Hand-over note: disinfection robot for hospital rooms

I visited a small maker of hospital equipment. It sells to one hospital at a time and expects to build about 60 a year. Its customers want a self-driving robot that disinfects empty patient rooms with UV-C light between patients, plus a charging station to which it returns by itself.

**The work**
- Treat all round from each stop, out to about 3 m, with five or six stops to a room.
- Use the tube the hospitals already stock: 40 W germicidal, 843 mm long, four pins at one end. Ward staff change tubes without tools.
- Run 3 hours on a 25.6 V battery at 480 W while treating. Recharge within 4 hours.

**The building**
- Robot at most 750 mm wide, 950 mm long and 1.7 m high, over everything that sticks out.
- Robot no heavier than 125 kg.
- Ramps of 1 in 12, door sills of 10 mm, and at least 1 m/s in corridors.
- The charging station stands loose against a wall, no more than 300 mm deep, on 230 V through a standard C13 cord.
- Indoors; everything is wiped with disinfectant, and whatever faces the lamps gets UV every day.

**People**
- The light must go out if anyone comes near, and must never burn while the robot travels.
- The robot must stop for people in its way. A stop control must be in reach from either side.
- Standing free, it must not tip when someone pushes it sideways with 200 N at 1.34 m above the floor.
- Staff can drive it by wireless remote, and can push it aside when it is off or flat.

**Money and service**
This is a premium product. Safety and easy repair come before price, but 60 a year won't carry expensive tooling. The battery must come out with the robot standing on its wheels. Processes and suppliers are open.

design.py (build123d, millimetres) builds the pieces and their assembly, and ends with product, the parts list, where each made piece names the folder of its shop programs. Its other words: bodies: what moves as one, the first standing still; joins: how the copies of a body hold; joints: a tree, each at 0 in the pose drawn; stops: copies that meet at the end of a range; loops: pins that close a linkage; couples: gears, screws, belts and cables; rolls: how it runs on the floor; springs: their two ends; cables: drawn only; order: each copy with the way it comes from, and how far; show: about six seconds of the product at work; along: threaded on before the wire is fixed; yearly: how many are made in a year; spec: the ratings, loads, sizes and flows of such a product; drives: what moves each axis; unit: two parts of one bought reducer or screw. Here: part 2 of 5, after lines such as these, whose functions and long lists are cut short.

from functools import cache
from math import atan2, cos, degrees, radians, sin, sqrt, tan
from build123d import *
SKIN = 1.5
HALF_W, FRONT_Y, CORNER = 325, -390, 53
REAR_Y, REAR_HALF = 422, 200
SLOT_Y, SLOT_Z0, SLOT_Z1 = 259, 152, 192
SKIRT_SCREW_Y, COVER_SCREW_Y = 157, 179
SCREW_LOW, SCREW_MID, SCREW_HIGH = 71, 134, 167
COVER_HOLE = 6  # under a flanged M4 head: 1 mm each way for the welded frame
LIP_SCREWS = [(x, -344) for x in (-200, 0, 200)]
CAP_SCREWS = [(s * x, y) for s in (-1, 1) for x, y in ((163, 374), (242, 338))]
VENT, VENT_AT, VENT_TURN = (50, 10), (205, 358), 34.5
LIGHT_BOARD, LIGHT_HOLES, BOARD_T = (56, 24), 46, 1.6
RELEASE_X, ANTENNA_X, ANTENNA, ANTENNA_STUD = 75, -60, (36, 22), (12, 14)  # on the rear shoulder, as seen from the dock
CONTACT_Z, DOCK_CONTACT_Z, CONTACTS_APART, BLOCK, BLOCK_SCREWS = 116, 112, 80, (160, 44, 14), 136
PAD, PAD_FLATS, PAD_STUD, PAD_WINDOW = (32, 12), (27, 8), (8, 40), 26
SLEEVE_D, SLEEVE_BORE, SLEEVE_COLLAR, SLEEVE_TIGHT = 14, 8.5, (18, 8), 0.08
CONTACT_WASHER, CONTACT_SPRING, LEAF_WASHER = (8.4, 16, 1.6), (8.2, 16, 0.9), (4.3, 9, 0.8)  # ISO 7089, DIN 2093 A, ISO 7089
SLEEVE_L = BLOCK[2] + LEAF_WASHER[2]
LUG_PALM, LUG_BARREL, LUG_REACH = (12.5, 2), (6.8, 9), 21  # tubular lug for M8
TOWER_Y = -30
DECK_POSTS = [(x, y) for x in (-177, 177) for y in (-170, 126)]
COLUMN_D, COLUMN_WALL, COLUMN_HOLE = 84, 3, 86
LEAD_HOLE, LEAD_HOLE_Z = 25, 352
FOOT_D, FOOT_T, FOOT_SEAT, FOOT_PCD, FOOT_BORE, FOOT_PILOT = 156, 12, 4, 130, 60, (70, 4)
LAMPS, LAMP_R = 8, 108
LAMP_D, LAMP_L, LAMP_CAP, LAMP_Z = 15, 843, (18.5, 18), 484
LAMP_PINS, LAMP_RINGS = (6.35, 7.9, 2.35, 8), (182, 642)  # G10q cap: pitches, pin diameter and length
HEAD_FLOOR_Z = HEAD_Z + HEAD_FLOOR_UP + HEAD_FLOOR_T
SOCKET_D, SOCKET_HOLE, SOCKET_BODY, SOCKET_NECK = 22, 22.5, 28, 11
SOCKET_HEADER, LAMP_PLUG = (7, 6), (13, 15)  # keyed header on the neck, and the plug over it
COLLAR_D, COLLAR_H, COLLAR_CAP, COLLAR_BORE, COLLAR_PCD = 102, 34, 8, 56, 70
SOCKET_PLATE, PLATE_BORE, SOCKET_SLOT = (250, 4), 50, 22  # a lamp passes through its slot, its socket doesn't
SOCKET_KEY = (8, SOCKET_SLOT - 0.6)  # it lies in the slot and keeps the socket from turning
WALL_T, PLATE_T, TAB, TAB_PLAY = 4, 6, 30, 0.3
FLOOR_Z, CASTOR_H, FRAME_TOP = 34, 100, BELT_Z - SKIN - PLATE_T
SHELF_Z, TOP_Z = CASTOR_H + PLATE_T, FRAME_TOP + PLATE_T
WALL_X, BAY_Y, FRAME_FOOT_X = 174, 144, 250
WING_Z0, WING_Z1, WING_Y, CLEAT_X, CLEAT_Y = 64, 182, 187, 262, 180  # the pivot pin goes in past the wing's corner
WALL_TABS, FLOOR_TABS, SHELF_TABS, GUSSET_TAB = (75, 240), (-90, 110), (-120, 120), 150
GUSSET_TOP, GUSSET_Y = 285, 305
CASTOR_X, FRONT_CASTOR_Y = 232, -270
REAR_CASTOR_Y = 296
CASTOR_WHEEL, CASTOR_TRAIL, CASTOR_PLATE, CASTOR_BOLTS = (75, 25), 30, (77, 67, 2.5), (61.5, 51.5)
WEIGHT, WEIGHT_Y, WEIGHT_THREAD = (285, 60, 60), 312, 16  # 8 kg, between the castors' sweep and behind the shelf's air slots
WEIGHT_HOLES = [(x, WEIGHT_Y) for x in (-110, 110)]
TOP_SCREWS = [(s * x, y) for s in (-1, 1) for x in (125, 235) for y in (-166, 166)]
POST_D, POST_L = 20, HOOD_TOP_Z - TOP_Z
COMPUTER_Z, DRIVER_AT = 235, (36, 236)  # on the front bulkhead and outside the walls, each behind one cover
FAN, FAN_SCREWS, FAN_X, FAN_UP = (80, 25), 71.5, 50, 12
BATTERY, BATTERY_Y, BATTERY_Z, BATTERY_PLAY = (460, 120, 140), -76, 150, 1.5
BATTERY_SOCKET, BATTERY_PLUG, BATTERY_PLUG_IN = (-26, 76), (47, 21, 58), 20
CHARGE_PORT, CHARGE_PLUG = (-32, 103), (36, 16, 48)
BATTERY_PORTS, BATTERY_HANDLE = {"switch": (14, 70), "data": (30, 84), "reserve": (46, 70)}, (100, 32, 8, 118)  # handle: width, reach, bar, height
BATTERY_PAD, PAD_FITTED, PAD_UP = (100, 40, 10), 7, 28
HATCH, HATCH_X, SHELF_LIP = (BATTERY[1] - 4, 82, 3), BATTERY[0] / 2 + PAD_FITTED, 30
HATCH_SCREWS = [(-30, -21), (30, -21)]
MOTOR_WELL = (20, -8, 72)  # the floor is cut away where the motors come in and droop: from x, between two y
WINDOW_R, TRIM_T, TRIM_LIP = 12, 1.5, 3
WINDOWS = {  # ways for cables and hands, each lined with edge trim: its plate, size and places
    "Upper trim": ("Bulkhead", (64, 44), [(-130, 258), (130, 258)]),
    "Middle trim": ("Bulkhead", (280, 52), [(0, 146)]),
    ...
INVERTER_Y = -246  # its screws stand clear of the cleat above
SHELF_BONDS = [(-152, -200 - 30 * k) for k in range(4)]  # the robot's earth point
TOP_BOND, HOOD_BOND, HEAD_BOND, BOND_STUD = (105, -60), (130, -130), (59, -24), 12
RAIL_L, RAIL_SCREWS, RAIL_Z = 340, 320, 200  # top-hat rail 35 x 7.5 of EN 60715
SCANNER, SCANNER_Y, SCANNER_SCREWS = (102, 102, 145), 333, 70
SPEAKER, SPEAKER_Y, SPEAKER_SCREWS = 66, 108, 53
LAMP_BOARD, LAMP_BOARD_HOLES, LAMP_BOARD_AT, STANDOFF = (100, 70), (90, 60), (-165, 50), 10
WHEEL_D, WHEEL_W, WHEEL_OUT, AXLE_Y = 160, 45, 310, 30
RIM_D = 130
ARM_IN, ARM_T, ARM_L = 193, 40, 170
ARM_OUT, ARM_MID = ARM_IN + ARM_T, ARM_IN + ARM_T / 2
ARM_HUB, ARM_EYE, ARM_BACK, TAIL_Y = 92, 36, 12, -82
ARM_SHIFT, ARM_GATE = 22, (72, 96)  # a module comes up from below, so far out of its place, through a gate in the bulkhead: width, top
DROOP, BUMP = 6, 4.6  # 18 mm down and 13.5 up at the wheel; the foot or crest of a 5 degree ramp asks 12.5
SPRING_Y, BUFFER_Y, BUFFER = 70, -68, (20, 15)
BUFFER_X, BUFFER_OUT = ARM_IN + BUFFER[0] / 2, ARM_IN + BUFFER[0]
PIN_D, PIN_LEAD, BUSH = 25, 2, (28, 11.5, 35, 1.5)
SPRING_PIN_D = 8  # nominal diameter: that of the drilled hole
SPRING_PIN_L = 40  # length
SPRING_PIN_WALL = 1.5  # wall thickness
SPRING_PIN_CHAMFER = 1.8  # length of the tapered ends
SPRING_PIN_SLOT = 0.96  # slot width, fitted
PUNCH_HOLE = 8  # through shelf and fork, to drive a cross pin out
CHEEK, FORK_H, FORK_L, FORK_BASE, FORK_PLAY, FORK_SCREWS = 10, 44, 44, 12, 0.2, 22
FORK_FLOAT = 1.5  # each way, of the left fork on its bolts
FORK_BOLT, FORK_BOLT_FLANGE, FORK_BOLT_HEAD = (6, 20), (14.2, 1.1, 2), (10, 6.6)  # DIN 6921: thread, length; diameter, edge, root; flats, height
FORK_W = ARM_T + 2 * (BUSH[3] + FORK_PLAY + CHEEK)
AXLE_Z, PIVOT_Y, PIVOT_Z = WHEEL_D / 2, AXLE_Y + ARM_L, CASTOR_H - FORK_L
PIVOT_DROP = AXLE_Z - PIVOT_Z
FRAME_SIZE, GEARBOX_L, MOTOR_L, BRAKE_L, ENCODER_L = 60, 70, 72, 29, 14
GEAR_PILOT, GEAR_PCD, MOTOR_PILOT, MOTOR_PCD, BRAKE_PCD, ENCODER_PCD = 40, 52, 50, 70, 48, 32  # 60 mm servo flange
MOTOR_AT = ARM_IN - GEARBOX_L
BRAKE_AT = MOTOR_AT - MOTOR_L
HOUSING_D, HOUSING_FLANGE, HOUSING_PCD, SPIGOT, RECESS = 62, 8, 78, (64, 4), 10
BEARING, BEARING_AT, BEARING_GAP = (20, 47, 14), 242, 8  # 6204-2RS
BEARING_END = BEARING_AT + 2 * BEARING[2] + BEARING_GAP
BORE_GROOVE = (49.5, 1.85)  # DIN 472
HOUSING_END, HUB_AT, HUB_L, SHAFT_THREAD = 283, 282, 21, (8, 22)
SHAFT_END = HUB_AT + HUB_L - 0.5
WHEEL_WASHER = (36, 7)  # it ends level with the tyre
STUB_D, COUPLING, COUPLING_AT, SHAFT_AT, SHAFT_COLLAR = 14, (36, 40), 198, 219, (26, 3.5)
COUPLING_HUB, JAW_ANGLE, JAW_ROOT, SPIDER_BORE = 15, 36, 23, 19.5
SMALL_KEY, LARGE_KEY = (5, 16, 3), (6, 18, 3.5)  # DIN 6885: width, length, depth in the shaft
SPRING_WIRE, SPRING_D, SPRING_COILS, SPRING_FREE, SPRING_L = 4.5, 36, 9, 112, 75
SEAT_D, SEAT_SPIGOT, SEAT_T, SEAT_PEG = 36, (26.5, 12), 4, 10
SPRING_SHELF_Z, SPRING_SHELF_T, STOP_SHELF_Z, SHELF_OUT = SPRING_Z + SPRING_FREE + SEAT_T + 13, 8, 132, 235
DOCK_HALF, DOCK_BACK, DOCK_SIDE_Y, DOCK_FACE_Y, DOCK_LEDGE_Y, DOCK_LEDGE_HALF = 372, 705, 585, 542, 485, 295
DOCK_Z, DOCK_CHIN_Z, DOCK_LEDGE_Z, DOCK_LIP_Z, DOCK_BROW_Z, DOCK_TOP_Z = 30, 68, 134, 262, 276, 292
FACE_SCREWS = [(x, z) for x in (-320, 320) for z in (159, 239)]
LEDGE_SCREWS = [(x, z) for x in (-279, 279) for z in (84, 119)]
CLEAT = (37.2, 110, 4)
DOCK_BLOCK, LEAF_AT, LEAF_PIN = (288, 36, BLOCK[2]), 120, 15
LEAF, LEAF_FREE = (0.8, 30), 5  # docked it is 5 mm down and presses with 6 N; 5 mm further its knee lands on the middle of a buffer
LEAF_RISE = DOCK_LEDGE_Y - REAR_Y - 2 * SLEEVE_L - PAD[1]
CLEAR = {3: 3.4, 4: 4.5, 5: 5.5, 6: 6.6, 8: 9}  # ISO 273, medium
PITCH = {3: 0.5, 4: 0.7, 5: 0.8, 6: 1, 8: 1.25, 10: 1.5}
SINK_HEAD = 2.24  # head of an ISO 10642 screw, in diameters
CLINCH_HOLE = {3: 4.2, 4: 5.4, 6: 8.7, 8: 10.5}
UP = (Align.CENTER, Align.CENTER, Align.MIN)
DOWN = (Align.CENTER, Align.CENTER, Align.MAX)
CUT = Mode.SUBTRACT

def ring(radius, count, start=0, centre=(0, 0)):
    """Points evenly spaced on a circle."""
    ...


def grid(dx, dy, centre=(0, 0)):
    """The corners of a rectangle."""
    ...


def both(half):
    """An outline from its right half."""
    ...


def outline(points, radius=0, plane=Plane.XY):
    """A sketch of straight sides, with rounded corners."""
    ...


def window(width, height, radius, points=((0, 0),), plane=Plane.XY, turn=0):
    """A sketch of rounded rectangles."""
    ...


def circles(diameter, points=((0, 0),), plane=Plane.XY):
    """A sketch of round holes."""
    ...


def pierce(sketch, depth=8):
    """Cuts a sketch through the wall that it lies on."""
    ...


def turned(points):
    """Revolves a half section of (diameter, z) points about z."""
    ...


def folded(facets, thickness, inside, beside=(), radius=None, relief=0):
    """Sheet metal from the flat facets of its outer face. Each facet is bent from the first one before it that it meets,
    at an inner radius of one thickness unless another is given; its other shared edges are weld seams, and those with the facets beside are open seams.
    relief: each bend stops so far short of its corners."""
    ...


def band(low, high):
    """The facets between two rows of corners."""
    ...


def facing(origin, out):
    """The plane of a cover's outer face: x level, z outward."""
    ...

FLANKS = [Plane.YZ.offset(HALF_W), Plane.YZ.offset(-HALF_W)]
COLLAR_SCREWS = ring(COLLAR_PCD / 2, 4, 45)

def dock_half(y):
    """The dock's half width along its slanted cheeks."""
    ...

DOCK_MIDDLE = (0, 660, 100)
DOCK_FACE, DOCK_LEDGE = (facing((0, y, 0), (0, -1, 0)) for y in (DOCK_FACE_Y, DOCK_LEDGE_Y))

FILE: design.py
@cache
def make_dock_ledge():
    rows = [[(-dock_half(y), y, z), (dock_half(y), y, z)] for y, z in ((DOCK_LEDGE_Y, DOCK_CHIN_Z), (DOCK_LEDGE_Y, DOCK_LEDGE_Z), (DOCK_FACE_Y, DOCK_LEDGE_Z))]
    with BuildPart() as ledge:
        add(folded([band(a, b)[0] for a, b in zip(rows, rows[1:])], SKIN, DOCK_MIDDLE))
        pierce(circles(COVER_HOLE, LEDGE_SCREWS, DOCK_LEDGE))
        pierce(circles(PAD_WINDOW, [(s * LEAF_AT, DOCK_CONTACT_Z) for s in (-1, 1)], DOCK_LEDGE))
        pierce(circles(10, [(s * CONTACTS_APART / 2, DOCK_CONTACT_Z) for s in (-1, 1)], DOCK_LEDGE))
        pierce(circles(CLEAR[5], [(s * BLOCK_SCREWS / 2, DOCK_CONTACT_Z) for s in (-1, 1)], DOCK_LEDGE))
    return ledge.part


@cache
def make_dock_cleat():
    with BuildPart() as cleat:
        extrude(window(*CLEAT[:2], 1), CLEAT[2])
        pierce(circles(4, [(0, (FACE_SCREWS[1][1] - FACE_SCREWS[0][1]) * k / 2) for k in (-1, 1)]))
    return cleat.part


@cache
def make_contact_block():
    with BuildPart() as block:
        extrude(window(*BLOCK[:2], 6), BLOCK[2])
        pierce(circles(SLEEVE_D, [(s * CONTACTS_APART / 2, 0) for s in (-1, 1)]), BLOCK[2])
        pierce(circles(5, [(s * BLOCK_SCREWS / 2, 0) for s in (-1, 1)]), BLOCK[2])
    return block.part


@cache
def make_dock_block():
    pair = lambda x: [(-x, 0), (x, 0)]
    with BuildPart() as block:
        extrude(window(*DOCK_BLOCK[:2], 6), DOCK_BLOCK[2])
        for d, x in ((SLEEVE_D, LEAF_AT), (4, LEAF_AT + LEAF_PIN), (5, BLOCK_SCREWS / 2), (6, CONTACTS_APART / 2)):
            pierce(circles(d, pair(x)), DOCK_BLOCK[2])
    return block.part


@cache
def make_charge_pad():
    """A spanner holds it by its flats while the nut is tightened to 5 N m."""
    (d, h), (stud, length) = PAD, PAD_STUD
    with BuildPart() as pad:
        turned([(0, -length), (stud - 1.6, -length), (stud, 0.8 - length), (stud, 0), (d, 0), (d, h - 1), (d - 2, h), (0, h)])
        with Locations(*((0, s * (PAD_FLATS[0] + d) / 2, h) for s in (-1, 1))):
            Box(d, d, PAD_FLATS[1], align=DOWN, mode=CUT)
    return pad.part


@cache
def make_contact_sleeve():
    """Knurled and pressed into the faced block, it stands 0.8 mm proud, so that it alone takes the current and the nut's force. Its collar keeps the lug 6.5 mm off the sheet."""
    (collar, high), hole, d = SLEEVE_COLLAR, SLEEVE_BORE, SLEEVE_D + SLEEVE_TIGHT
    with BuildPart() as sleeve:
        turned([(hole, -high), (collar, -high), (collar, 0), (d, 0), (d, SLEEVE_L - BREAK), (d - 2 * BREAK, SLEEVE_L), (hole, SLEEVE_L)])
    return sleeve.part


@cache
def make_dock_contact():
    (thickness, width), tip = LEAF, LEAF_AT - CONTACTS_APART / 2
    rows = [[(x, y, z) for x, z in ((-LEAF_PIN - 7, thickness), (12, thickness), (tip, LEAF_RISE), (tip + 14, LEAF_RISE))] for y in (-width / 2, width / 2)]
    with BuildPart() as leaf:
        add(folded(band(*rows), thickness, (0, 0, -10), radius=2 * thickness))
        pierce(circles(PAD_STUD[0] + 0.4), 2)
        pierce(circles(CLEAR[4], [(-LEAF_PIN, 0)]), 2)
    return leaf.part


# Frame: plates with tabs and slots, MIG welded

CASTORS = [(x, y) for x in (-CASTOR_X, CASTOR_X) for y in (FRONT_CASTOR_Y, REAR_CASTOR_Y)]
BAY_OUT = BAY_Y + WALL_T


def slots(width, height, points, plane=Plane.XY):
    """A sketch of slots for tabs of that section."""
    return window(width + TAB_PLAY, height + TAB_PLAY, 0.2, points, plane)


def cable_windows(plate, plane=Plane.XY):
    for owner, size, points in WINDOWS.values():
        if owner == plate:
            pierce(window(*size, WINDOW_R, points, plane))


def tabs(width, height, points):
    with BuildSketch() as sketch:
        with Locations(*points):
            Rectangle(width, height)
    return sketch.sketch


@cache
def make_floor_plate():
    x, y, ear, (well, front, rear) = WALL_X + WALL_T + 8, BAY_OUT + 6, AXLE_Y + BUFFER_Y, MOTOR_WELL
    with BuildPart() as floor:
        extrude(outline(both([(x, -y), (x, ear - 45), (BUFFER_OUT, ear - 18), (BUFFER_OUT, ear + 18), (x, ear + 18), (x, front), (well, front), (well, rear), (x, rear), (x, y)]), 4), PLATE_T)
        pierce(slots(WALL_T, TAB, [(s * (WALL_X + WALL_T / 2), v) for s in (-1, 1) for v in FLOOR_TABS]))
        pierce(circles(6, [(s * BUFFER_X, ear) for s in (-1, 1)]))
        pierce(circles(8, [(0, SPEAKER_Y), *ring(18, 6, 0, (0, SPEAKER_Y))]))
        pierce(circles(4, grid(SPEAKER_SCREWS, SPEAKER_SCREWS, (0, SPEAKER_Y))))
    return floor.part


HATCHES = [facing((s * HATCH_X, BATTERY_Y, BATTERY_Z), (s, 0, 0)) for s in (1, -1)]


@cache
def make_battery_shelf():
    rows = [[(x, BATTERY_Y + s * HATCH[0] / 2, z) for x, z in both([(HATCH_X, BATTERY_Z - SHELF_LIP), (HATCH_X, BATTERY_Z)])] for s in (-1, 1)]
    with BuildPart() as shelf:
        add(folded([band(*rows)[k] for k in (1, 0, 2)], WALL_T, (0, BATTERY_Y, FLOOR_Z), radius=1.25 * WALL_T))
        for plane in HATCHES:
            pierce(circles(6, HATCH_SCREWS, plane))
    return shelf.part


@cache
def make_battery_hatch():
    """One at each end of the shelf: their pads clamp the battery between them."""
    with BuildPart() as hatch:
        extrude(window(*HATCH[:2], 6, [(0, HATCH[1] / 2 - SHELF_LIP)]), HATCH[2])
        pierce(circles(CLEAR[6], HATCH_SCREWS))
    return hatch.part


SPRING_TAB, STOP_TAB = (AXLE_Y + SPRING_Y + 6, TAB), (AXLE_Y + BUFFER_Y, 20)


@cache
def make_frame_wall():
    front, rear, top = AXLE_Y - 38, AXLE_Y + 50, AXLE_Z + 46
    with BuildPart() as wall:
        extrude(outline([(-BAY_Y, FLOOR_Z), (BAY_Y, FLOOR_Z), (BAY_Y, FRAME_TOP), (-BAY_Y, FRAME_TOP)]), WALL_T)
        extrude(tabs(2 * BAY_OUT, TAB, [(0, z) for z in WALL_TABS]), WALL_T)
        extrude(tabs(TAB, 2 * PLATE_T, [(y, FLOOR_Z) for y in FLOOR_TABS]), WALL_T)
        pierce(window(rear - front, 2 * (top - FLOOR_Z), 8, [((front + rear) / 2, FLOOR_Z)]))
        pierce(window(BATTERY[1] + 2 * BATTERY_PLAY, WALL_T + BATTERY[2] + BATTERY_PLAY, 3, [(BATTERY_Y, BATTERY_Z + (BATTERY[2] + BATTERY_PLAY - WALL_T) / 2)]))
        pierce(circles(4, [(DRIVER_AT[0] + v, DRIVER_AT[1] + u) for u, v in ears("Motor driver")]))
        cable_windows("Frame wall")
        pierce(slots(SPRING_TAB[1], SPRING_SHELF_T, [(SPRING_TAB[0], SPRING_SHELF_Z + SPRING_SHELF_T / 2)]))
        pierce(slots(STOP_TAB[1], PLATE_T, [(STOP_TAB[0], STOP_SHELF_Z + PLATE_T / 2)]))
    return wall.part


@cache
def make_bulkhead():
    x = HALF_W - SKIN
    web = [(u, BAY_Y, z) for u, z in both([(FRAME_FOOT_X, FLOOR_Z), (x, WING_Z0), (x, WING_Z1), (CLEAT_X, FRAME_TOP)])]
    wings = [[(s * x, y, z) for y, z in ((BAY_Y, WING_Z0), (BAY_Y, WING_Z1), (WING_Y, WING_Z1), (WING_Y, WING_Z0))] for s in (-1, 1)]
    cleat = [(u, y, FRAME_TOP) for u, y in both([(CLEAT_X, BAY_Y), (CLEAT_X, CLEAT_Y)])]
    face, wall_x = Plane.XZ.offset(-BAY_Y), (-WALL_X - WALL_T / 2, WALL_X + WALL_T / 2)
    with BuildPart() as bulkhead:
        add(folded([web, *wings, cleat], WALL_T, (0, REAR_Y, 150), radius=1.25 * WALL_T))
        cable_windows("Bulkhead", face)
        pierce(window(280, 40, WINDOW_R, [(0, 69)], face))
        pierce(slots(WALL_T, TAB, [(u, z) for u in wall_x for z in (*WALL_TABS, GUSSET_TAB)], face))
        pierce(slots(TAB, PLATE_T, [(u, CASTOR_H + PLATE_T / 2) for u in SHELF_TABS], face))
        pierce(window(ARM_GATE[0], 2 * (ARM_GATE[1] - FLOOR_Z), 4, [(s * (ARM_MID + ARM_SHIFT / 2), FLOOR_Z) for s in (-1, 1)], face))
        pierce(circles(4, [(s * RAIL_SCREWS / 2, RAIL_Z) for s in (-1, 1)] + [(u, COMPUTER_Z + v) for u, v in ears("Computer")], face))
        pierce(circles(CLINCH_HOLE[6], [p for p in TOP_SCREWS if p[1] > 0], Plane.XY.offset(FRAME_TOP)))
        for plane in FLANKS:
            pierce(circles(4, [(SKIRT_SCREW_Y, SCREW_LOW), (SKIRT_SCREW_Y, SCREW_HIGH), *((COVER_SCREW_Y, z) for z in (SCREW_LOW, SCREW_MID, SCREW_HIGH))], plane))
    return bulkhead.part


def castor_shelf(castor_y, root, nose, light, tapped):
    x, y, s = CASTOR_X + 48, abs(castor_y) + 44, 1 if castor_y > 0 else -1
    with BuildPart() as shelf:
        extrude(outline([(u, s * v) for u, v in both([(root, BAY_OUT), (x, y - 88), (x, y), *nose])]), PLATE_T)
        extrude(tabs(TAB, 2 * WALL_T, [(u, s * BAY_OUT) for u in SHELF_TABS]), PLATE_T)
        pierce(light)
        pierce(circles(CLEAR[8], [p for c in CASTORS if c[1] * s > 0 for p in grid(*CASTOR_BOLTS, c)]))
        pierce(circles(4, tapped))
    return shelf.part


@cache
def make_front_shelf():
    return castor_shelf(FRONT_CASTOR_Y, WALL_X + 22, [(100, 44 - FRONT_CASTOR_Y), (60, 368)], window(216, 104, 12, [(0, INVERTER_Y)]), fixings("Inverter", "Breaker") + SHELF_BONDS)


FORKS = [(s * ARM_MID, PIVOT_Y) for s in (1, -1)]
RIGHT_FORK_HOLES, LEFT_FORK_HOLES = (grid(FORK_SCREWS, FORK_SCREWS, fork) for fork in FORKS)


@cache
def make_rear_shelf():
    """The pivot forks hang under it. Countersunk screws centre the right one, and so set the wheels straight; the left one takes its place from the pivot pin."""
    with BuildPart() as shelf:
        add(castor_shelf(REAR_CASTOR_Y, FRAME_FOOT_X, [], window(8, 104, 3, [(16 * k, 230) for k in range(-8, 5)]), fixings("Charge diode", "Precharge resistor")))
        pierce(circles(PUNCH_HOLE, FORKS))
        pierce(circles(FORK_BOLT[0] + 2 * FORK_FLOAT, LEFT_FORK_HOLES))
        pierce(circles(CLEAR[8], WEIGHT_HOLES))
        with Locations(*((*p, PLATE_T) for p in RIGHT_FORK_HOLES)):
            CounterSinkHole(CLEAR[6] / 2, SINK_HEAD * 6 / 2, counter_sink_angle=90)
    return shelf.part


def gusset(corners):
    extrude(outline([(BAY_OUT, SHELF_Z), (GUSSET_Y, SHELF_Z), (GUSSET_Y, SHELF_Z + 20), *corners, (BAY_OUT, GUSSET_TOP)]), WALL_T)
    extrude(tabs(2 * WALL_T, TAB, [(BAY_OUT, GUSSET_TAB)]), WALL_T)


@cache
def make_front_gusset():
    with BuildPart() as part:
        gusset([(BAY_OUT + 20, GUSSET_TOP)])
    return part.part


@cache
def make_rear_gusset():
    with BuildPart() as part:
        gusset([(SLOT_Y - 15, SLOT_Z0 - 8), (BAY_OUT + 20, GUSSET_TOP)])
    return part.part


def side_shelf(front, rear, out, thickness, tab, thread, at):
    x = WALL_X + WALL_T
    with BuildPart() as shelf:
        extrude(outline([(x, front), (out - 6, front), (out, front + 6), (out, rear), (x, rear)]), thickness)
        extrude(tabs(2 * WALL_T, tab[1], [(x, tab[0])]), thickness)
        pierce(circles(thread, [at]))
    return shelf.part


@cache
def make_spring_shelf():
    return side_shelf(AXLE_Y + SPRING_Y - 18, BAY_Y, SHELF_OUT, SPRING_SHELF_T, SPRING_TAB, 10, (ARM_MID, AXLE_Y + SPRING_Y))


@cache
def make_stop_shelf():
    y = AXLE_Y + BUFFER_Y
    return side_shelf(y - 24, y + 16, BUFFER_OUT, PLATE_T, STOP_TAB, 6, (BUFFER_X, y))


SCANNER_HOLES = grid(SCANNER_SCREWS, SCANNER_SCREWS, (0, SCANNER_Y))
LAMP_BOARD_SCREWS = grid(*LAMP_BOARD_HOLES[::-1], LAMP_BOARD_AT)

@cache
def make_top_plate():
    with BuildPart() as plate:
        extrude(outline(both([(240, -353), (272, -321), (272, 327), (186, 386)]), 5), PLATE_T)
        pierce(circles(FOOT_PILOT[0] + 0.4, [(0, TOWER_Y)]))
        cable_windows("Top plate")
        for s in (-1, 1):
            pierce(window(VENT[0] + 6, 44, 4, [(s * (VENT_AT[0] + 7), VENT_AT[1] + 10)], turn=-s * VENT_TURN))
        pierce(circles(CLINCH_HOLE[8], ring(FOOT_PCD / 2, 6, 0, (0, TOWER_Y))))
        pierce(circles(4, LIP_SCREWS + CAP_SCREWS + [TOP_BOND] + fixings(*TOP_UNITS)))
        pierce(circles(24, [(s * ARM_MID, AXLE_Y + SPRING_Y) for s in (-1, 1)]))  # for the spring adjusters and their socket spanner
        pierce(circles(3, LAMP_BOARD_SCREWS))
        pierce(circles(7, TOP_SCREWS))  # ISO 273, coarse
        with Locations(*((*p, PLATE_T) for p in SCANNER_HOLES)):
            CounterSinkHole(CLEAR[5] / 2, SINK_HEAD * 5 / 2, counter_sink_angle=90)
        with Locations(*(Location((*p, 0), (180, 0, 0)) for p in DECK_POSTS)):
            CounterSinkHole(CLEAR[6] / 2, SINK_HEAD * 6 / 2, counter_sink_angle=90)
    return plate.part


def blind(thread, depth, plane, points=((0, 0),)):
    """Tapped blind holes, sunk from a plane, with the drilled hole beyond the thread."""
    core = thread - PITCH[thread]
    extrude(circles(thread, points, plane), -depth, mode=CUT)
    extrude(circles(core, points, plane), -depth - 3 * PITCH[thread], mode=CUT)


@cache
def make_counterweight():
    """It hangs under the rear shelf, and brings the robot to the 108 kg that keep it from tipping. Two shallow holes leave room for the resistor's screws."""
    with BuildPart() as bar:
        Box(*WEIGHT, align=DOWN)
        blind(8, WEIGHT_THREAD, Plane.XY, [(x, y - WEIGHT_Y) for x, y in WEIGHT_HOLES])
        extrude(circles(6, [(x, y - WEIGHT_Y) for x, y in fixings("Precharge resistor")]), -3, mode=CUT)
    return bar.part


POST_THREAD = 15


@cache
def make_post():
    with BuildPart() as post:
        turned([(0, 0), (POST_D - 1, 0), (POST_D, 0.5), (POST_D, POST_L - 0.5), (POST_D - 1, POST_L), (0, POST_L)])
        blind(6, POST_THREAD, Plane.XY.offset(POST_L))
        blind(6, POST_THREAD, -Plane.XY)
    return post.part


@cache
def make_socket_plate():
    with BuildPart() as plate:
        extrude(circles(SOCKET_PLATE[0]), SOCKET_PLATE[1])
        pierce(circles(PLATE_BORE))
        with BuildSketch() as gates:
            with PolarLocations(LAMP_R + SOCKET_SLOT, LAMPS):
                SlotCenterToCenter(2 * SOCKET_SLOT, SOCKET_SLOT)
        pierce(gates.sketch)
        pierce(circles(CLEAR[5], COLLAR_SCREWS))
        pierce(circles(4, [HEAD_BOND, *((x, y - TOWER_Y) for x, y in fixings("Detector hub"))]))
    return plate.part


@cache
def make_lamp_board():
    with BuildPart() as board:
        extrude(window(*LAMP_BOARD, 3), BOARD_T)
        pierce(circles(3.2, grid(*LAMP_BOARD_HOLES)))
    return board.part


# Drive modules: the left one is the right one turned over, but with a mirrored arm

HOUSING_SCREWS, GEARBOX_SCREWS = ring(HOUSING_PCD / 2, 4, 45), ring(GEAR_PCD / 2, 4, 45)
MOTOR_SCREWS, BRAKE_SCREWS, ENCODER_SCREWS = ring(MOTOR_PCD / 2, 4, 45), ring(BRAKE_PCD / 2, 3, 30), ring(ENCODER_PCD / 2, 2)
MOTOR_KEY_AT, GEAR_KEY_AT, STUB_KEY_AT, WHEEL_KEY_AT = MOTOR_AT + 14, COUPLING_AT + 9, SHAFT_AT + 10, HUB_AT + 10
ARM_THREAD, ARM_FILLET, BREAK = 14, 10, 0.5


def bore(diameter, z0, z1, points=((0, 0),), lead_in=(True, True)):
    """Bores from z0 to z1, with a lead-in at the ends named."""
    with Locations(*points):
        with Locations((0, 0, z0)):
            Cylinder(diameter / 2, z1 - z0, align=UP, mode=CUT)
            if lead_in[0]:
                Cone(diameter / 2 + BREAK, diameter / 2, BREAK, align=UP, mode=CUT)
        with Locations((0, 0, z1)):
            if lead_in[1]:
                Cone(diameter / 2, diameter / 2 + BREAK, BREAK, align=DOWN, mode=CUT)


def tail_edge(z, swing):
    """The ends of an edge of the arm's tail, which lies level at height z when the arm has swung so far up."""
    return [(PIVOT_DROP - (z - PIVOT_Z) / cos(radians(swing)) + (ARM_L - y) * tan(radians(swing)), y) for y in (0, TAIL_Y)]


@cache
def make_right_swing_arm():
    """x points down. The spring stands on its level back, and its tail lands flat on either buffer."""
    end, belly = ARM_L + ARM_EYE / 2, ARM_EYE / 2 + 2
    beam = outline([(-ARM_BACK, 0), (-ARM_BACK, SPRING_Y + SEAT_D / 2 + 4), (PIVOT_DROP + belly - ARM_EYE, end), (PIVOT_DROP + belly, end), (belly, 0)], 15)
    tail = outline(tail_edge(STOP_SHELF_Z - BUFFER[1], BUMP) + tail_edge(FLOOR_Z + BUFFER[1], -DROOP)[::-1], 2)
    with BuildPart() as arm:
        with BuildSketch() as face:
            Circle(ARM_HUB / 2)
            add([beam, tail])
            fillet([v for v in face.vertices() if abs(Vector(v).length - ARM_HUB / 2) < 0.01 and abs(v.Y) > 1], ARM_FILLET)
        extrude(amount=ARM_T)
        bore(GEAR_PILOT, 0, ARM_T, lead_in=(True, False))
        bore(SPIGOT[0], ARM_T - RECESS, ARM_T, lead_in=(False, True))
        bore(PIN_D, 0, ARM_T, [(PIVOT_DROP, ARM_L)])
        pierce(circles(SPRING_PIN_D, [(ARM_L, ARM_T / 2)], Plane.YZ.offset(PIVOT_DROP)), ARM_EYE)
        pierce(circles(CLEAR[5], GEARBOX_SCREWS), ARM_T)
        blind(6, ARM_THREAD, Plane.XY.offset(ARM_T), HOUSING_SCREWS)
        pierce(circles(SEAT_PEG + 0.2, [(SPRING_Y, ARM_T / 2)], Plane.YZ), ARM_HUB / 2)
    return arm.part


@cache
def make_left_swing_arm():
    with BuildPart() as arm:
        add(make_right_swing_arm())
        mirror(about=Plane.YZ, mode=Mode.REPLACE)
    return arm.part


FORK_NOSE, FORK_ROOT = 20, 6.5


@cache
def make_pivot_fork():
    floor, cheek, seat, lead = FORK_BASE - FORK_L, FORK_W / 2 - CHEEK, BUSH[0] / 2, BUSH[3]
    with BuildPart() as fork:
        with Locations((0, -FORK_L, 0)):
            Box(FORK_H, FORK_L + FORK_NOSE, FORK_W, align=(Align.CENTER, Align.MIN, Align.CENTER))
        pierce(window(2 * FORK_L, FORK_W - 2 * CHEEK, FORK_ROOT, [(floor + FORK_L, 0)], Plane.YZ), FORK_H)
        bore(BUSH[0], -FORK_W / 2, FORK_W / 2, lead_in=(False, False))
        with Locations(Plane.XY.offset(cheek), -Plane.XY.offset(-cheek)):
            Cone(seat + lead, seat, lead, align=UP, mode=CUT)
        pierce(circles(6, grid(FORK_SCREWS, FORK_SCREWS), Plane.XZ.offset(FORK_L)), FORK_BASE)
        pierce(circles(PUNCH_HOLE, plane=Plane.XZ.offset(FORK_L)), FORK_BASE)
    return fork.part


PIN_L, PIN_HOLES = round(2 * (ARM_MID + PIN_LEAD) + FORK_W), (-ARM_MID, ARM_MID)


@cache
def make_pivot_pin():
    """Ground to f7, it turns in the bushes of both forks. The cross pins also hold it endways."""
    d, end = PIN_D - 0.03, PIN_L / 2
    with BuildPart() as pin:
        turned([(0, -end), (d - PIN_LEAD, -end), (d, PIN_LEAD - end), (d, end - PIN_LEAD), (d - PIN_LEAD, end), (0, end)])
        pierce(circles(SPRING_PIN_D, [(0, z) for z in PIN_HOLES], Plane.XZ), PIN_D)
    return pin.part


HOUSING_THROAT = 40


@cache
def make_bearing_housing():
    (spigot, deep), (groove, wide), seat = SPIGOT, BORE_GROOVE, BEARING[1]
    shoulder, clip, end = (z - ARM_OUT for z in (BEARING_AT, BEARING_END, HOUSING_END))
    spigot -= 0.04
    with BuildPart() as housing:
        turned([(HOUSING_THROAT, -deep), (spigot - 1, -deep), (spigot, BREAK - deep), (spigot, 0), (ARM_HUB, 0), (ARM_HUB, HOUSING_FLANGE), (HOUSING_D, HOUSING_FLANGE),
                (HOUSING_D, end - 1), (HOUSING_D - 2, end), (seat + 1, end), (seat, end - BREAK), (seat, clip + wide), (groove, clip + wide), (groove, clip), (seat, clip),
                (seat, shoulder), (HOUSING_THROAT, shoulder)])
        pierce(circles(CLEAR[6], HOUSING_SCREWS), HOUSING_FLANGE)
    return housing.part


def keyseat(key, shaft, z):
    """A closed keyway in the +x side of a shaft."""
    with BuildSketch(Plane.YZ.offset(shaft / 2 - key[2])) as seat:
        with Locations((0, z)):
            SlotOverall(key[1], key[0], rotation=90)
    extrude(seat.sketch, key[0], mode=CUT)


def shaft_steps():
    """The wheel shaft from its inner end: (diameter, z) corners. Bearing seats k6; the screw in its end is tightened to 22 N m."""
    stub, seat, hub, collar = STUB_D - 0.02, BEARING[0] + 0.01, BEARING[0] - 0.02, BEARING_AT - SHAFT_COLLAR[1]
    steps = [(stub - 1, SHAFT_AT), (stub, SHAFT_AT + BREAK), (stub, collar), (SHAFT_COLLAR[0], collar), (SHAFT_COLLAR[0], BEARING_AT), (seat, BEARING_AT), (seat, BEARING_END + 1),
             (hub, BEARING_END + 2), (hub, SHAFT_END - BREAK), (hub - 1, SHAFT_END)]
    return [(d, z - SHAFT_AT) for d, z in steps]


@cache
def make_wheel_shaft():
    with BuildPart() as shaft:
        turned([(0, 0), *shaft_steps(), (0, SHAFT_END - SHAFT_AT)])
        keyseat(SMALL_KEY, STUB_D, STUB_KEY_AT - SHAFT_AT)
        keyseat(LARGE_KEY, BEARING[0], WHEEL_KEY_AT - SHAFT_AT)
        blind(*SHAFT_THREAD, Plane.XY.offset(SHAFT_END - SHAFT_AT))
    return shaft.part


@cache
def make_wheel_washer():
    """Its screw draws the wheel, the spacers and the inner rings against the shaft's collar."""
    (d, t), screw = WHEEL_WASHER, SHAFT_THREAD[0]
    with BuildPart() as washer:
        turned([(0, 0), (d, 0), (d, t - 1), (d - 2, t), (0, t)])
        with Locations((0, 0, t)):
            CounterSinkHole(CLEAR[screw] / 2, SINK_HEAD * screw / 2, counter_sink_angle=90)
    return washer.part


COUPLING_KEYWAY, HUB_KEYWAY = 9.3, 12.8


def jaws(plane, start):
    """A sketch of three jaws of the coupling."""
    with BuildSketch(plane) as sketch:
        for k in range(3):
            Polygon((0, 0), *(ring(COUPLING[0], 1, start + 120 * k + s * JAW_ANGLE / 2)[0] for s in (-1, 1)), align=None)
        Circle(COUPLING[0] / 2, mode=Mode.INTERSECT)
        Circle(JAW_ROOT / 2, mode=CUT)
    return sketch.sketch


@cache
def make_coupling():
    """One hub of the jaw coupling. It is keyed, and clamped on its shaft by a screw of its own, which isn't drawn"""
    with BuildPart() as hub:
        turned([(STUB_D + 1, 0), (COUPLING[0], 0), (COUPLING[0], COUPLING_HUB), (STUB_D, COUPLING_HUB), (STUB_D, BREAK)])
        extrude(jaws(Plane.XY.offset(COUPLING_HUB), 30), COUPLING[1] - 2 * COUPLING_HUB - 1)
        Box(COUPLING_KEYWAY, SMALL_KEY[0], COUPLING_HUB, align=(Align.MIN, Align.CENTER, Align.MIN), mode=CUT)
    return hub.part


@cache
def make_coupling_spider():
    """It takes up the offset between the gearbox's bearings and the wheel's."""
    with BuildPart() as spider:
        extrude(circles(COUPLING[0] - 1), COUPLING[1] - 2 * COUPLING_HUB)
        pierce(circles(SPIDER_BORE), COUPLING_HUB)
        for start in (30, -30):
            pierce(jaws(Plane.XY, start), COUPLING_HUB)
    return spider.part


def tube(outer, inner, length):
    with BuildPart() as part:
        turned([(inner, 0), (outer, 0), (outer, length), (inner, length)])
    return part.part


INNER_SPACER, OUTER_SPACER, WHEEL_SPACER = (26, 20.2, BEARING_GAP), (46.8, 41, BEARING_GAP), (26, 20.2, HUB_AT - BEARING_END)


@cache
def make_inner_spacer():
    return tube(*INNER_SPACER)


@cache
def make_outer_spacer():
    return tube(*OUTER_SPACER)


@cache
def make_wheel_spacer():
    return tube(*WHEEL_SPACER)


@cache
def make_spring():
    return tube(SPRING_D, SPRING_D - 2 * SPRING_WIRE, SPRING_L)


SEAT_PEG_L, CAP_SOCKET = 8, (10.4, 12)  # the deep socket keeps the cap square on the adjuster


@cache
def make_spring_seat():
    d, high = SEAT_SPIGOT
    with BuildPart() as seat:
        turned([(0, -SEAT_T - SEAT_PEG_L), (SEAT_PEG - 1, -SEAT_T - SEAT_PEG_L), (SEAT_PEG, BREAK - SEAT_T - SEAT_PEG_L), (SEAT_PEG, -SEAT_T), (SEAT_D, -SEAT_T), (SEAT_D, 0),
                (d, 0), (d, high - 2), (d - 4, high), (0, high)])
    return seat.part


@cache
def make_spring_cap():
    (d, high), (socket, deep) = SEAT_SPIGOT, CAP_SOCKET
    with BuildPart() as cap:
        turned([(0, -high), (d - 4, -high), (d, 2 - high), (d, 0), (SEAT_D, 0), (SEAT_D, SEAT_T), (socket, SEAT_T), (socket, SEAT_T - deep), (0, SEAT_T - deep)])
    return cap.part


# Bought parts of the drive


@cache
def make_tyre():
    with BuildPart() as tyre:
        turned([(RIM_D, 0), (WHEEL_D - 6, 0), (WHEEL_D, 4), (WHEEL_D, WHEEL_W - 4), (WHEEL_D - 6, WHEEL_W), (RIM_D, WHEEL_W)])
    return tyre.part


@cache
def make_wheel_centre():
    hub = HUB_AT - WHEEL_OUT + WHEEL_W
    with BuildPart() as centre:
        turned([(BEARING[0], hub), (44, hub), (48, hub + 6), (RIM_D - 16, hub + 6), (RIM_D - 10, 0), (RIM_D, 0), (RIM_D, WHEEL_W), (RIM_D - 10, WHEEL_W),
                (RIM_D - 16, hub + 14), (48, hub + 14), (44, hub + HUB_L), (BEARING[0], hub + HUB_L)])
        Box(HUB_KEYWAY, LARGE_KEY[0], WHEEL_W, align=(Align.MIN, Align.CENTER, Align.MIN), mode=CUT)
        pierce(circles(18, ring(40, 5)), WHEEL_W)
    return centre.part


@cache
def make_gearbox_case():
    with BuildPart() as case:
        extrude(window(FRAME_SIZE, FRAME_SIZE, 5), 22)
        turned([(0, 22), (FRAME_SIZE, 22), (FRAME_SIZE, GEARBOX_L), (GEAR_PILOT - 0.03, GEARBOX_L), (GEAR_PILOT - 0.03, GEARBOX_L + 3), (0, GEARBOX_L + 3)])
        for d, z0, z1 in ((MOTOR_PILOT, 0, 3.2), (20, 0, 5), (28.1, 4.9, 26.1), (STUB_D + 0.1, 26, 34), (46.1, 33.9, 52.1), (17.1, 52, GEARBOX_L + 3)):
            bore(d, z0, z1, lead_in=(False, False))
        extrude(circles(5, MOTOR_SCREWS), 12, mode=CUT)
        extrude(circles(5, GEARBOX_SCREWS, Plane.XY.offset(GEARBOX_L)), -12, mode=CUT)
    return case.part


@cache
def make_gearbox_input():
    with BuildPart() as sun:
        turned([(STUB_D, 5), (28, 5), (28, 26), (STUB_D, 26), (STUB_D, 33.6), (0, 33.6), (0, 24), (STUB_D, 24)])
        Box(COUPLING_KEYWAY, SMALL_KEY[0], 24, align=(Align.MIN, Align.CENTER, Align.MIN), mode=CUT)
    return sun.part


@cache
def make_gearbox_output():
    shoulder, stub = COUPLING_AT - MOTOR_AT, STUB_D - 0.02
    with BuildPart() as carrier:
        turned([(0, 34), (46, 34), (46, 52), (17, 52), (17, shoulder), (stub, shoulder), (stub, shoulder + 19.5), (stub - 1, shoulder + 20), (0, shoulder + 20)])
        keyseat(SMALL_KEY, STUB_D, GEAR_KEY_AT - MOTOR_AT)
    return carrier.part


MOTOR_FLANGE, TAIL_FLAT = 8, 3.5


def flat_side(z, length, mode=Mode.ADD):
    """The flat by which the motor's rear shaft drives the hubs of brake and encoder."""
    with Locations((TAIL_FLAT, 0, z)):
        Box(1, 6, length, align=(Align.MIN, Align.CENTER, Align.MIN), mode=mode)


@cache
def make_motor_case():
    with BuildPart() as case:
        extrude(window(FRAME_SIZE, FRAME_SIZE, 5), MOTOR_L)
        extrude(window(22, 22, 5, grid(FRAME_SIZE, FRAME_SIZE)), MOTOR_L - MOTOR_FLANGE, mode=CUT)
        extrude(circles(MOTOR_PILOT - 0.03, plane=Plane.XY.offset(MOTOR_L)), 3)
        with Locations((0, FRAME_SIZE / 2, MOTOR_L / 2)):
            Box(18, 20, 18)  # keyed power socket
        for d, z0, z1 in ((8.1, 0, 9), (52, 9, 60), (14.1, 60, MOTOR_L + 3)):
            bore(d, z0, z1, lead_in=(False, False))
        pierce(circles(CLEAR[5], MOTOR_SCREWS, Plane.XY.offset(MOTOR_L)))
        extrude(circles(3, BRAKE_SCREWS), 8, mode=CUT)
    return case.part


@cache
def make_motor_stator():
    with BuildPart() as stator:
        turned([(32, 9), (52, 9), (52, 60), (32, 60)])
    return stator.part


@cache
def make_motor_rotor():
    tail = 2 - BRAKE_L - ENCODER_L
    with BuildPart() as rotor:
        turned([(0, tail), (8, tail), (8, 9.1), (31, 9.1), (31, 59.9), (STUB_D, 59.9), (STUB_D, MOTOR_L + 24), (0, MOTOR_L + 24)])
        keyseat(SMALL_KEY, STUB_D, MOTOR_KEY_AT - BRAKE_AT)
        flat_side(tail, -tail, CUT)
    return rotor.part


@cache
def make_brake_body():
    with BuildPart() as body:
        turned([(9, 0), (56, 0), (56, BRAKE_L), (14, BRAKE_L), (14, 25.2), (41, 25.2), (41, 19.8), (9, 19.8)])
        with Locations((0, 28, 12)):
            Box(10, 12, 10)  # coil socket
        pierce(circles(CLEAR[3], BRAKE_SCREWS), BRAKE_L)
        extrude(circles(3, ENCODER_SCREWS), 8, mode=CUT)
    return body.part


@cache
def make_brake_disc():
    with BuildPart() as disc:
        turned([(8, 20), (40, 20), (40, 25), (13, 25), (13, BRAKE_L - 1), (8, BRAKE_L - 1)])
        flat_side(20, BRAKE_L - 21)
    return disc.part


@cache
def make_encoder_body():
    with BuildPart() as body:
        turned([(0, 0), (40, 0), (40, ENCODER_L), (13, ENCODER_L), (13, 6), (25, 6), (25, 1.5), (0, 1.5)])
        with Locations((0, 22, ENCODER_L / 2)):
            Box(14, 12, 10)  # keyed socket
        pierce(circles(CLEAR[3], ENCODER_SCREWS), ENCODER_L)
    return body.part


@cache
def make_encoder_disc():
    with BuildPart() as disc:
        turned([(8, 3), (24, 3), (24, 4), (12, 4), (12, 12), (8, 12)])
        flat_side(3, 9)
    return disc.part


@cache
def make_key(width, length):
    with BuildPart() as key:
        with BuildSketch():
            SlotOverall(length, width)
        extrude(amount=width)
    return key.part


@cache
def make_circlip(outer, inner, thickness):
    with BuildPart() as clip:
        turned([(inner, 0), (outer, 0), (outer, thickness), (inner, thickness)])
        Box(outer, 4, thickness, align=(Align.MIN, Align.CENTER, Align.MIN), mode=CUT)
    return clip.part


@cache
def make_ring(inner, outer, width=BEARING[2]):
    return tube(outer, inner, width)


@cache
def make_bush():
    d, hole, (length, flange, t) = BUSH[0] + 0.05, PIN_D + 0.04, BUSH[1:]  # ISO 3547, for an H7 bore; its hole is drawn as it is once pressed in
    with BuildPart() as bush:
        turned([(hole, t - length), (d - 0.8, t - length), (d, t + 0.8 - length), (d, 0), (flange, 0), (flange, t), (hole, t)])
    return bush.part


@cache
def make_spring_pin_pin():
    with BuildPart() as pin:
        with Locations((0, 0, -SPRING_PIN_L / 2)):
            Cylinder(SPRING_PIN_D / 2, SPRING_PIN_L)
            chamfer(pin.edges().filter_by(GeomType.CIRCLE), SPRING_PIN_CHAMFER, 0.5 * SPRING_PIN_WALL)
            Cylinder(SPRING_PIN_D / 2 - SPRING_PIN_WALL, SPRING_PIN_L, mode=Mode.SUBTRACT)
        with Locations((0, -SPRING_PIN_D / 2, -SPRING_PIN_L / 2)):
            Box(SPRING_PIN_SLOT, SPRING_PIN_D, SPRING_PIN_L, mode=Mode.SUBTRACT)
    return pin.part


@cache
def make_buffer(d, height, stud):
    with BuildPart() as buffer:
        turned([(0, -stud), (6, -stud), (6, 0), (d, 0), (d, height - 1), (d - 2, height), (0, height)])
    return buffer.part


CASTOR_AXLE = (0, -CASTOR_TRAIL, CASTOR_WHEEL[0] / 2 - CASTOR_H)


@cache
def make_castor_plate():
    t = CASTOR_PLATE[2]
    with BuildPart() as plate:
        extrude(window(*CASTOR_PLATE[:2], 6), -t)
        pierce(circles(8.2, grid(*CASTOR_BOLTS)))
        turned([(0, -t), (36, -t), (46, -7), (10, -7), (10, -14.1), (15, -14.1), (10, -16.5), (0, -16.5)])
    return plate.part


@cache
def make_castor_fork():
    axle = Plane.YZ.shift_origin(CASTOR_AXLE)
    _, y, z = CASTOR_AXLE
    with BuildPart() as fork:
        extrude(outline([(25, -11.5), (-25, -11.5), (y - 11, z), (y - 4, z - 12), (y + 8, z - 8), (25, -22)], 2, Plane.YZ), 18.5, both=True)
        with Locations((0, 0, -14)):
            Box(32, 150, CASTOR_H, align=DOWN, mode=CUT)
        turned([(0, -11.5), (50, -11.5), (46, -7.05), (0, -7.05)])
        pierce(circles(10.2), 20)
        extrude(circles(8, plane=axle), 23, both=True)
    return fork.part


@cache
def make_castor_wheel():
    d, w = CASTOR_WHEEL
    half = [(8.1, 15.8), (18, 15.8), (18, 5), (50, 5), (56, w / 2), (d - 7, w / 2), (d, w / 2 - 4)]
    with BuildPart() as wheel:
        turned([*half, *((u, -v) for u, v in reversed(half))])
    return wheel.part


# Bought electrics: size, screws, ribs on top, and each socket's place and direction

EAR, FLANGE_T, PLUG = 12, 2, 7
TOP, BACK, AHEAD, RIGHT, LEFT, BOTTOM = (0, 0, 1), (0, 1, 0), (0, -1, 0), (1, 0, 0), (-1, 0, 0), (0, 0, -1)
UNITS = {
    "Inverter": ((240, 136, 72), 4, 8, {"plus": (104, 20, TOP), "minus": (104, -20, TOP), "ac": (-100, 20, TOP), "earth": (-100, -20, TOP)}),
    "Charge diode": ((64, 26, 18), 2, 0, {name: (12 * k - 24, 0, TOP) for k, name in enumerate(("socket", "pad minus", "minus", "plus", "pad plus"))}),
    "Breaker": ((60, 36, 50), 2, 0, {"in": (-18, 0, TOP), "out": (18, 0, TOP)}),
    "Precharge resistor": ((50, 26, 16), 2, 0, {"in": (-14, 0, TOP), "out": (14, 0, TOP)}),
    "Computer": ((150, 104, 58), 4, 0, {name: (-56 + 28 * (k % 5), 36 - 28 * (k // 5), TOP) for k, name in enumerate(
        ("board", "power", "head camera", "inertial", "router", "left", "safety", "base camera", "data", "right", "speaker", "scanner", "battery", "lookout camera", "travel camera"))}),
    "Motor driver": ((92, 80, 40), 4, 0, {"plus": (-2, 26, TOP), "minus": (26, 26, TOP), "bus": (26, -26, TOP), "safety": (26, 0, TOP), "release": (-30, 26, TOP),
                                          "motor": (0, 24, RIGHT), "encoder": (14, 16, RIGHT), "brake": (-14, 16, RIGHT)}),
    "Lamp relay": ((50, 26, 36), 2, 0, {"in": (-17, 0, TOP), "coil and feedback": (0, 0, TOP), "out": (17, 0, TOP)}),
    "Ballast": ((130, 40, 28), 2, 0, {"in": (-54, 0, TOP), "out": (-36, 0, TOP), "lamp": (0, 0, TOP)}),
    "Router": ((90, 70, 28), 2, 0, {"power": (30, 0, TOP), "net": (-30, 0, TOP), "antenna": (0, 0, TOP)}),
    "Inertial unit": ((36, 30, 18), 2, 0, {"net": (0, 0, TOP)}),
    "Detector hub": ((44, 26, 18), 2, 0, {name: (-14 + 7 * k, 6.5 - 13 * (k % 2), TOP) for k, name in enumerate(("trunk", 2, 1, 3, 0))}),
    "Charger": ((220, 60, 110), 4, 0, {name: (-90 + 30 * k, 0, TOP) for k, name in enumerate(("earth", "left meter", "auxiliary", "minus", "plus", "right meter", "mains"))}),
    "Dock relay": ((84, 50, 36), 2, 0, {name: (20 * (k % 4) - 30, 13 - 26 * (k // 4), TOP) for k, name in enumerate(("plus in", "minus in", "coil", "pilot", "socket", "minus", "plus"))}),
}
BALLAST_X, BALLAST_Y = (-75, -25, 25, 75), 172
FRAME_UNITS, TOP_UNITS = ("Inverter", "Breaker", "Charge diode", "Precharge resistor", "Computer", "Motor driver"), ("Ballast", "Router", "Inertial unit", "Lamp relay")
DOCK_UNITS = ("Charger", "Dock relay")
STANDS = {
    "Inverter": [Pos(0, INVERTER_Y, SHELF_Z)],
    "Charge diode": [Pos(122, 246, SHELF_Z)],
    "Breaker": [Pos(0, -342, SHELF_Z)],
    "Precharge resistor": [Pos(-10, 306, SHELF_Z)],
    "Computer": [facing((0, -BAY_OUT, COMPUTER_Z), AHEAD).location],
    "Motor driver": [Plane((s * (WALL_X + WALL_T), *DRIVER_AT), BOTTOM, (s, 0, 0)).location for s in (1, -1)],
    "Lamp relay": [Pos(-160, y, TOP_Z) for y in (-76, -124)],
    "Ballast": [Location((-s * x, TOWER_Y + s * BALLAST_Y, TOP_Z), (0, 0, -s * 90)) for s in (-1, 1) for x in BALLAST_X],
    "Router": [Location((168, -60, TOP_Z), (0, 0, 90))],
    "Inertial unit": [Pos(140, AXLE_Y + 10, TOP_Z)],
    "Detector hub": [Pos(0, TOWER_Y, HEAD_FLOOR_Z + COLLAR_H + SOCKET_PLATE[1]) * Rot(0, 0, 67.5) * Pos(86, 0, 0)],
    "Charger": [Pos(0, 668, DOCK_Z + SKIN)],
    "Dock relay": [Pos(200, 655, DOCK_Z + SKIN)],
}
RAIL_UNITS = {  # width, height, depth, places along the rail, terminals on top and below
    "Fuse block": (108, 80, 76, (94,), ("plus", "board", "minus", "safety", "right return", "converter", "left return", "power"), ("lamp return", "lamps")),
    "Contactor": (36, 80, 76, (20, -18), ("in", "coil and feedback"), ("out", "branch", "tap")),
    "Safety controller": (82, 80, 76, (-79,), ("power", "contactor 1", "release", "contactor 2", "detectors", "lamp relay 1", "right stop", "lamp relay 2", "left stop"),
                          ("scanner", "right drive", "computer", "button", "pendant", "pilot", "left drive")),
    "Converter": (26, 80, 76, (-135,), ("computer", "router"), ("in",)),
    "End stop": (6, 48, 28, (151, -151), (), ()),
}
RAIL_FACE = facing((0, BAY_OUT, RAIL_Z), (0, 1, 0)).location
STANDS.update({name: [RAIL_FACE * Pos(-x, 0, 0) for x in unit[3]] for name, unit in RAIL_UNITS.items()})


def ears(name):
    (length, width, _), screws = UNITS[name][:2]
    return grid(length + EAR + 1, width - 16) if screws == 4 else [(s * (length + EAR + 1) / 2, 0) for s in (-1, 1)]


def fixings(*names):
    """Where the screws of these units stand in the plan."""
    return [tuple((at * Pos(*p)).position)[:2] for name in names for at in STANDS[name] for p in ears(name)]


def sockets(name):
    """Each socket of a unit: its place on the case, and the way that it faces."""
    if name in RAIL_UNITS:
        width, height, depth, _, above, below = RAIL_UNITS[name]
        spot = lambda k, n: (width * ((k // 2 + 0.5) / ((n + 1) // 2) - 0.5), depth - 10 - 24 * (k % 2))
        return {key: (Vector(spot(k, len(keys))[0], s * height / 2, spot(k, len(keys))[1]), Vector(0, s, 0)) for s, keys in ((1, above), (-1, below)) for k, key in enumerate(keys)}
    size, *_, ports = UNITS[name]
    return {key: (Vector(u, v, size[2]) if way == TOP else Vector(size[0] / 2, u, v), Vector(way)) for key, (u, v, way) in ports.items()}


def plugs(name):
    for at, way in sockets(name).values():
        extrude(window(10, 10, 1.5, plane=Plane(at, z_dir=way)), PLUG)


@cache
def make_unit(name):
    (length, width, height), _, ribs, _ = UNITS[name]
    with BuildPart() as unit:
        extrude(window(length + 2 * EAR, width, 2), FLANGE_T)
        pierce(circles(CLEAR[4], ears(name)))
        extrude(window(length, width, 3), height)
        if ribs:
            with Locations(*((0, width * ((k + 0.5) / ribs - 0.5), height) for k in range(ribs))):
                Box(length - 64, width / ribs / 2, 10, align=DOWN, mode=CUT)
        if name == "Breaker":
            with Locations((0, -width / 2, 0.7 * height)):
                Box(14, 20, 8)  # lever
        plugs(name)
    return unit.part


@cache
def make_rail_unit(name):
    width, height, depth = RAIL_UNITS[name][:3]
    half = [(17.55, 7.5), (17.55, 6.45), (16.9, 6.45), (18.5, 3), (height / 2, 3), (height / 2, depth), (22, depth), (22, depth + 8)]
    with BuildPart() as unit:
        extrude(outline(both(half), plane=Plane.YZ), width / 2, both=True)
        plugs(name)
    return unit.part


@cache
def make_rail():
    with BuildPart() as rail:
        extrude(outline([*both([(13.5, 0), (13.5, 6.5), (17.5, 6.5), (17.5, 7.5), (12.5, 7.5), (12.5, 1)])], plane=Plane.YZ), RAIL_L / 2, both=True)
        pierce(circles(CLEAR[5], [(-RAIL_SCREWS / 2, 0), (RAIL_SCREWS / 2, 0)]))
    return rail.part


BATTERY_END = Plane.YZ.offset(BATTERY[0] / 2)


@cache
def make_battery():
    width, reach, bar, z = BATTERY_HANDLE
    with BuildPart() as battery:
        Box(*BATTERY, align=UP)
        fillet(battery.edges(), 4)
        for plug, at in ((BATTERY_PLUG, BATTERY_SOCKET), (CHARGE_PLUG, CHARGE_PORT)):
            extrude(window(*plug[:2], 3, [at], BATTERY_END), -BATTERY_PLUG_IN, mode=CUT)
        extrude(circles(12, BATTERY_PORTS.values(), BATTERY_END), 2 * PLUG)  # keyed M12 plugs
        with BuildSketch(Plane((BATTERY[0] / 2, 0, z))) as handle:
            RectangleRounded(2 * reach, width, 2 * bar)
            RectangleRounded(2 * (reach - bar), width - 2 * bar, bar, mode=CUT)
        extrude(handle.sketch, bar)
    return battery.part


@cache
def make_battery_plug(width, height, length):
    with BuildPart() as plug:
        extrude(window(width + 0.1, height, 3), -BATTERY_PLUG_IN)
        extrude(window(width + 4, height + 4, 4), length - BATTERY_PLUG_IN)
    return plug.part


@cache
def make_contact_lug():
    (palm, t), (barrel, long) = LUG_PALM, LUG_BARREL
    with BuildPart() as lug:
        extrude(circles(palm), t)
        Box(LUG_REACH - long, barrel, t, align=(Align.MIN, Align.CENTER, Align.MIN))
        extrude(circles(barrel, [(0, barrel / 2)], Plane.YZ.offset(LUG_REACH)), -long - 1)
        pierce(circles(CONTACT_WASHER[0]))
    return lug.part


@cache
def make_antenna():
    (d, high), (stud, long) = ANTENNA, ANTENNA_STUD
    with BuildPart() as dome:
        turned([(0, -long), (stud, -long), (stud, 0), (d, 0), (d - 4, high), (0, high)])
        fillet(dome.edges().group_by(Axis.Z)[-1], 8)
    return dome.part


@cache
def make_battery_pad():
    with BuildPart() as pad:
        extrude(window(*BATTERY_PAD[:2], 4), -BATTERY_PAD[2])
    return pad.part


SCANNER_HEAD = 45

@cache
def make_scanner():
    with BuildPart() as scanner:
        extrude(window(*SCANNER[:2], 12), SCANNER_HEAD - SCANNER[2])
        extrude(circles(5, grid(SCANNER_SCREWS, SCANNER_SCREWS)), -12, mode=CUT)
        with Locations(*((x, -SCANNER[1] / 2, -45) for x in (-20, 20))):
            Box(14, 2 * PLUG, 14)
    return scanner.part


@cache
def make_scanner_window():
    with BuildPart() as head:
        turned([(0, 0), (96, 0), (78, -SCANNER_HEAD), (0, -SCANNER_HEAD)])
    return head.part


@cache
def make_speaker():
    with BuildPart() as speaker:
        extrude(window(SPEAKER, SPEAKER, 6), FLANGE_T)
        pierce(circles(CLEAR[4], grid(SPEAKER_SCREWS, SPEAKER_SCREWS)))
        turned([(0, FLANGE_T), (60, FLANGE_T), (36, 14), (40, 14), (40, 26), (0, 26)])
        Cone(27, 10, 9, align=UP, mode=CUT)
    return speaker.part


@cache
def make_fan_frame():
    size, deep = FAN
    with BuildPart() as frame:
        extrude(window(size, size, 4), deep)
        pierce(circles(size - 4), deep)
        pierce(circles(CLEAR[4], grid(FAN_SCREWS, FAN_SCREWS)), deep)
        for z in (0, deep - 2):  # struts and filter grille
            with Locations((0, 0, z)):
                Cylinder(17, 2, align=UP)
                with BuildSketch(Plane.XY.offset(z)) as guard:
                    for radius in (31, 24):
                        Circle(radius + 1)
                        Circle(radius - 1, mode=CUT)
                extrude(guard.sketch, 2)
                for angle in (0, 60, 120):
                    Box(size - 3, 3, 2, rotation=(0, 0, angle), align=UP)
    return frame.part


@cache
def make_fan_rotor():
    with BuildPart() as rotor:
        turned([(0, 2), (28, 2), (32, 6), (32, FAN[1] - 6), (28, FAN[1] - 3), (0, FAN[1] - 3)])
        for k in range(7):
            with Locations(Rot(0, 0, 360 * k / 7) * Location((25, 0, FAN[1] / 2), (35, 0, 0))):
                Box(21, 18, 1.2)
    return rotor.part


# Bought lamps, sensors and controls


@cache
def make_lamp_tube():
    low, high = LAMP_CAP[1], LAMP_L - LAMP_CAP[1]
    with BuildPart() as glass:
        turned([(LAMP_D - 2, low), (LAMP_D, low), (LAMP_D, high), (LAMP_D - 2, high)])
    return glass.part


@cache
def make_lamp_caps():
    """Both ceramic caps, with the return lead that runs between them under two rings."""
    (d, long), (*pitch, pin, pin_l) = LAMP_CAP, LAMP_PINS
    with BuildPart() as caps:
        for z in (0, LAMP_L - long):
            extrude(circles(d, plane=Plane.XY.offset(z)), long)
        for z in LAMP_RINGS:
            turned([(LAMP_D, z), (d, z), (d, z + 2), (LAMP_D, z + 2)])
        extrude(circles(1, [(LAMP_D / 2 + 0.8, 0)]), LAMP_L)
        extrude(circles(pin, grid(*pitch), Plane.XY.offset(LAMP_L)), pin_l)
    return caps.part


SOCKET_DROP, SOCKET_TOP, SOCKET_LEAD = HEAD_FLOOR_Z - LAMP_Z - LAMP_L, COLLAR_H + 7, COLLAR_H + 18


def header_outline(size, plane):
    """A square with one corner cut off as a key."""
    half = size / 2
    return outline([(-half, -half), (half, -half), (half, half - 2), (half - 2, half), (-half, half)], plane=plane)


@cache
def make_lamp_socket():
    *pitch, pin, pin_l = LAMP_PINS
    with BuildPart() as socket:
        turned([(0, -SOCKET_DROP), (SOCKET_D, -SOCKET_DROP), (SOCKET_D, 0), (SOCKET_BODY, 0), (SOCKET_BODY, COLLAR_H), (SOCKET_NECK, COLLAR_H), (SOCKET_NECK, SOCKET_TOP), (0, SOCKET_TOP)])
        extrude(header_outline(SOCKET_HEADER[0], Plane.XY.offset(SOCKET_TOP)), SOCKET_HEADER[1])
        with Locations((0, 0, COLLAR_H)):
            Box(*SOCKET_KEY, SOCKET_PLATE[1], align=(Align.MIN, Align.CENTER, Align.MIN))
        extrude(circles(pin, grid(*pitch), Plane.XY.offset(-SOCKET_DROP)), pin_l + 1, mode=CUT)
    return socket.part


@cache
def make_lamp_plug():
    """It passes the column's grommets and the socket plate's bore on its lead."""
    with BuildPart() as plug:
        extrude(circles(LAMP_PLUG[0]), LAMP_PLUG[1])
        extrude(header_outline(SOCKET_HEADER[0] - 0.05, Plane.XY), SOCKET_HEADER[1] + 0.5, mode=CUT)
    return plug.part


@cache
def make_grommet():
    r, tube_axis = COLUMN_D / 2, Plane.XZ
    with BuildPart() as grommet:
        extrude(circles(LEAD_HOLE + 4), r + 2)
        extrude(circles(2 * r, plane=tube_axis) - circles(2 * (r - COLUMN_WALL), plane=tube_axis), r, both=True, mode=CUT)
        extrude(circles(LEAD_HOLE), r + 2)
        extrude(circles(2 * (r - COLUMN_WALL - 1.5), plane=tube_axis), r, both=True, mode=CUT)
        pierce(circles(LEAD_HOLE - 5), COLUMN_D)
    return grommet.part


@cache
def make_plate_grommet():
    t, inner, lip = SOCKET_PLATE[1], PLATE_BORE - 4, PLATE_BORE + 5
    with BuildPart() as grommet:
        turned([(inner, -TRIM_T), (lip, -TRIM_T), (lip, 0), (PLATE_BORE, 0), (PLATE_BORE, t), (lip, t), (lip, t + TRIM_T), (inner, t + TRIM_T)])
    return grommet.part


@cache
def make_trim(name):
    plate, (width, height), _ = WINDOWS[name]
    t = PLATE_T if plate == "Top plate" else WALL_T
    grown = lambda by, z: window(width + 2 * by, height + 2 * by, WINDOW_R + by, plane=Plane.XY.offset(z))
    with BuildPart() as trim:
        extrude(grown(0, 0), t)
        for z in (-TRIM_T, t):
            extrude(grown(TRIM_LIP, z), TRIM_T)
        pierce(grown(-TRIM_T, 0), 2 * t)
    return trim.part
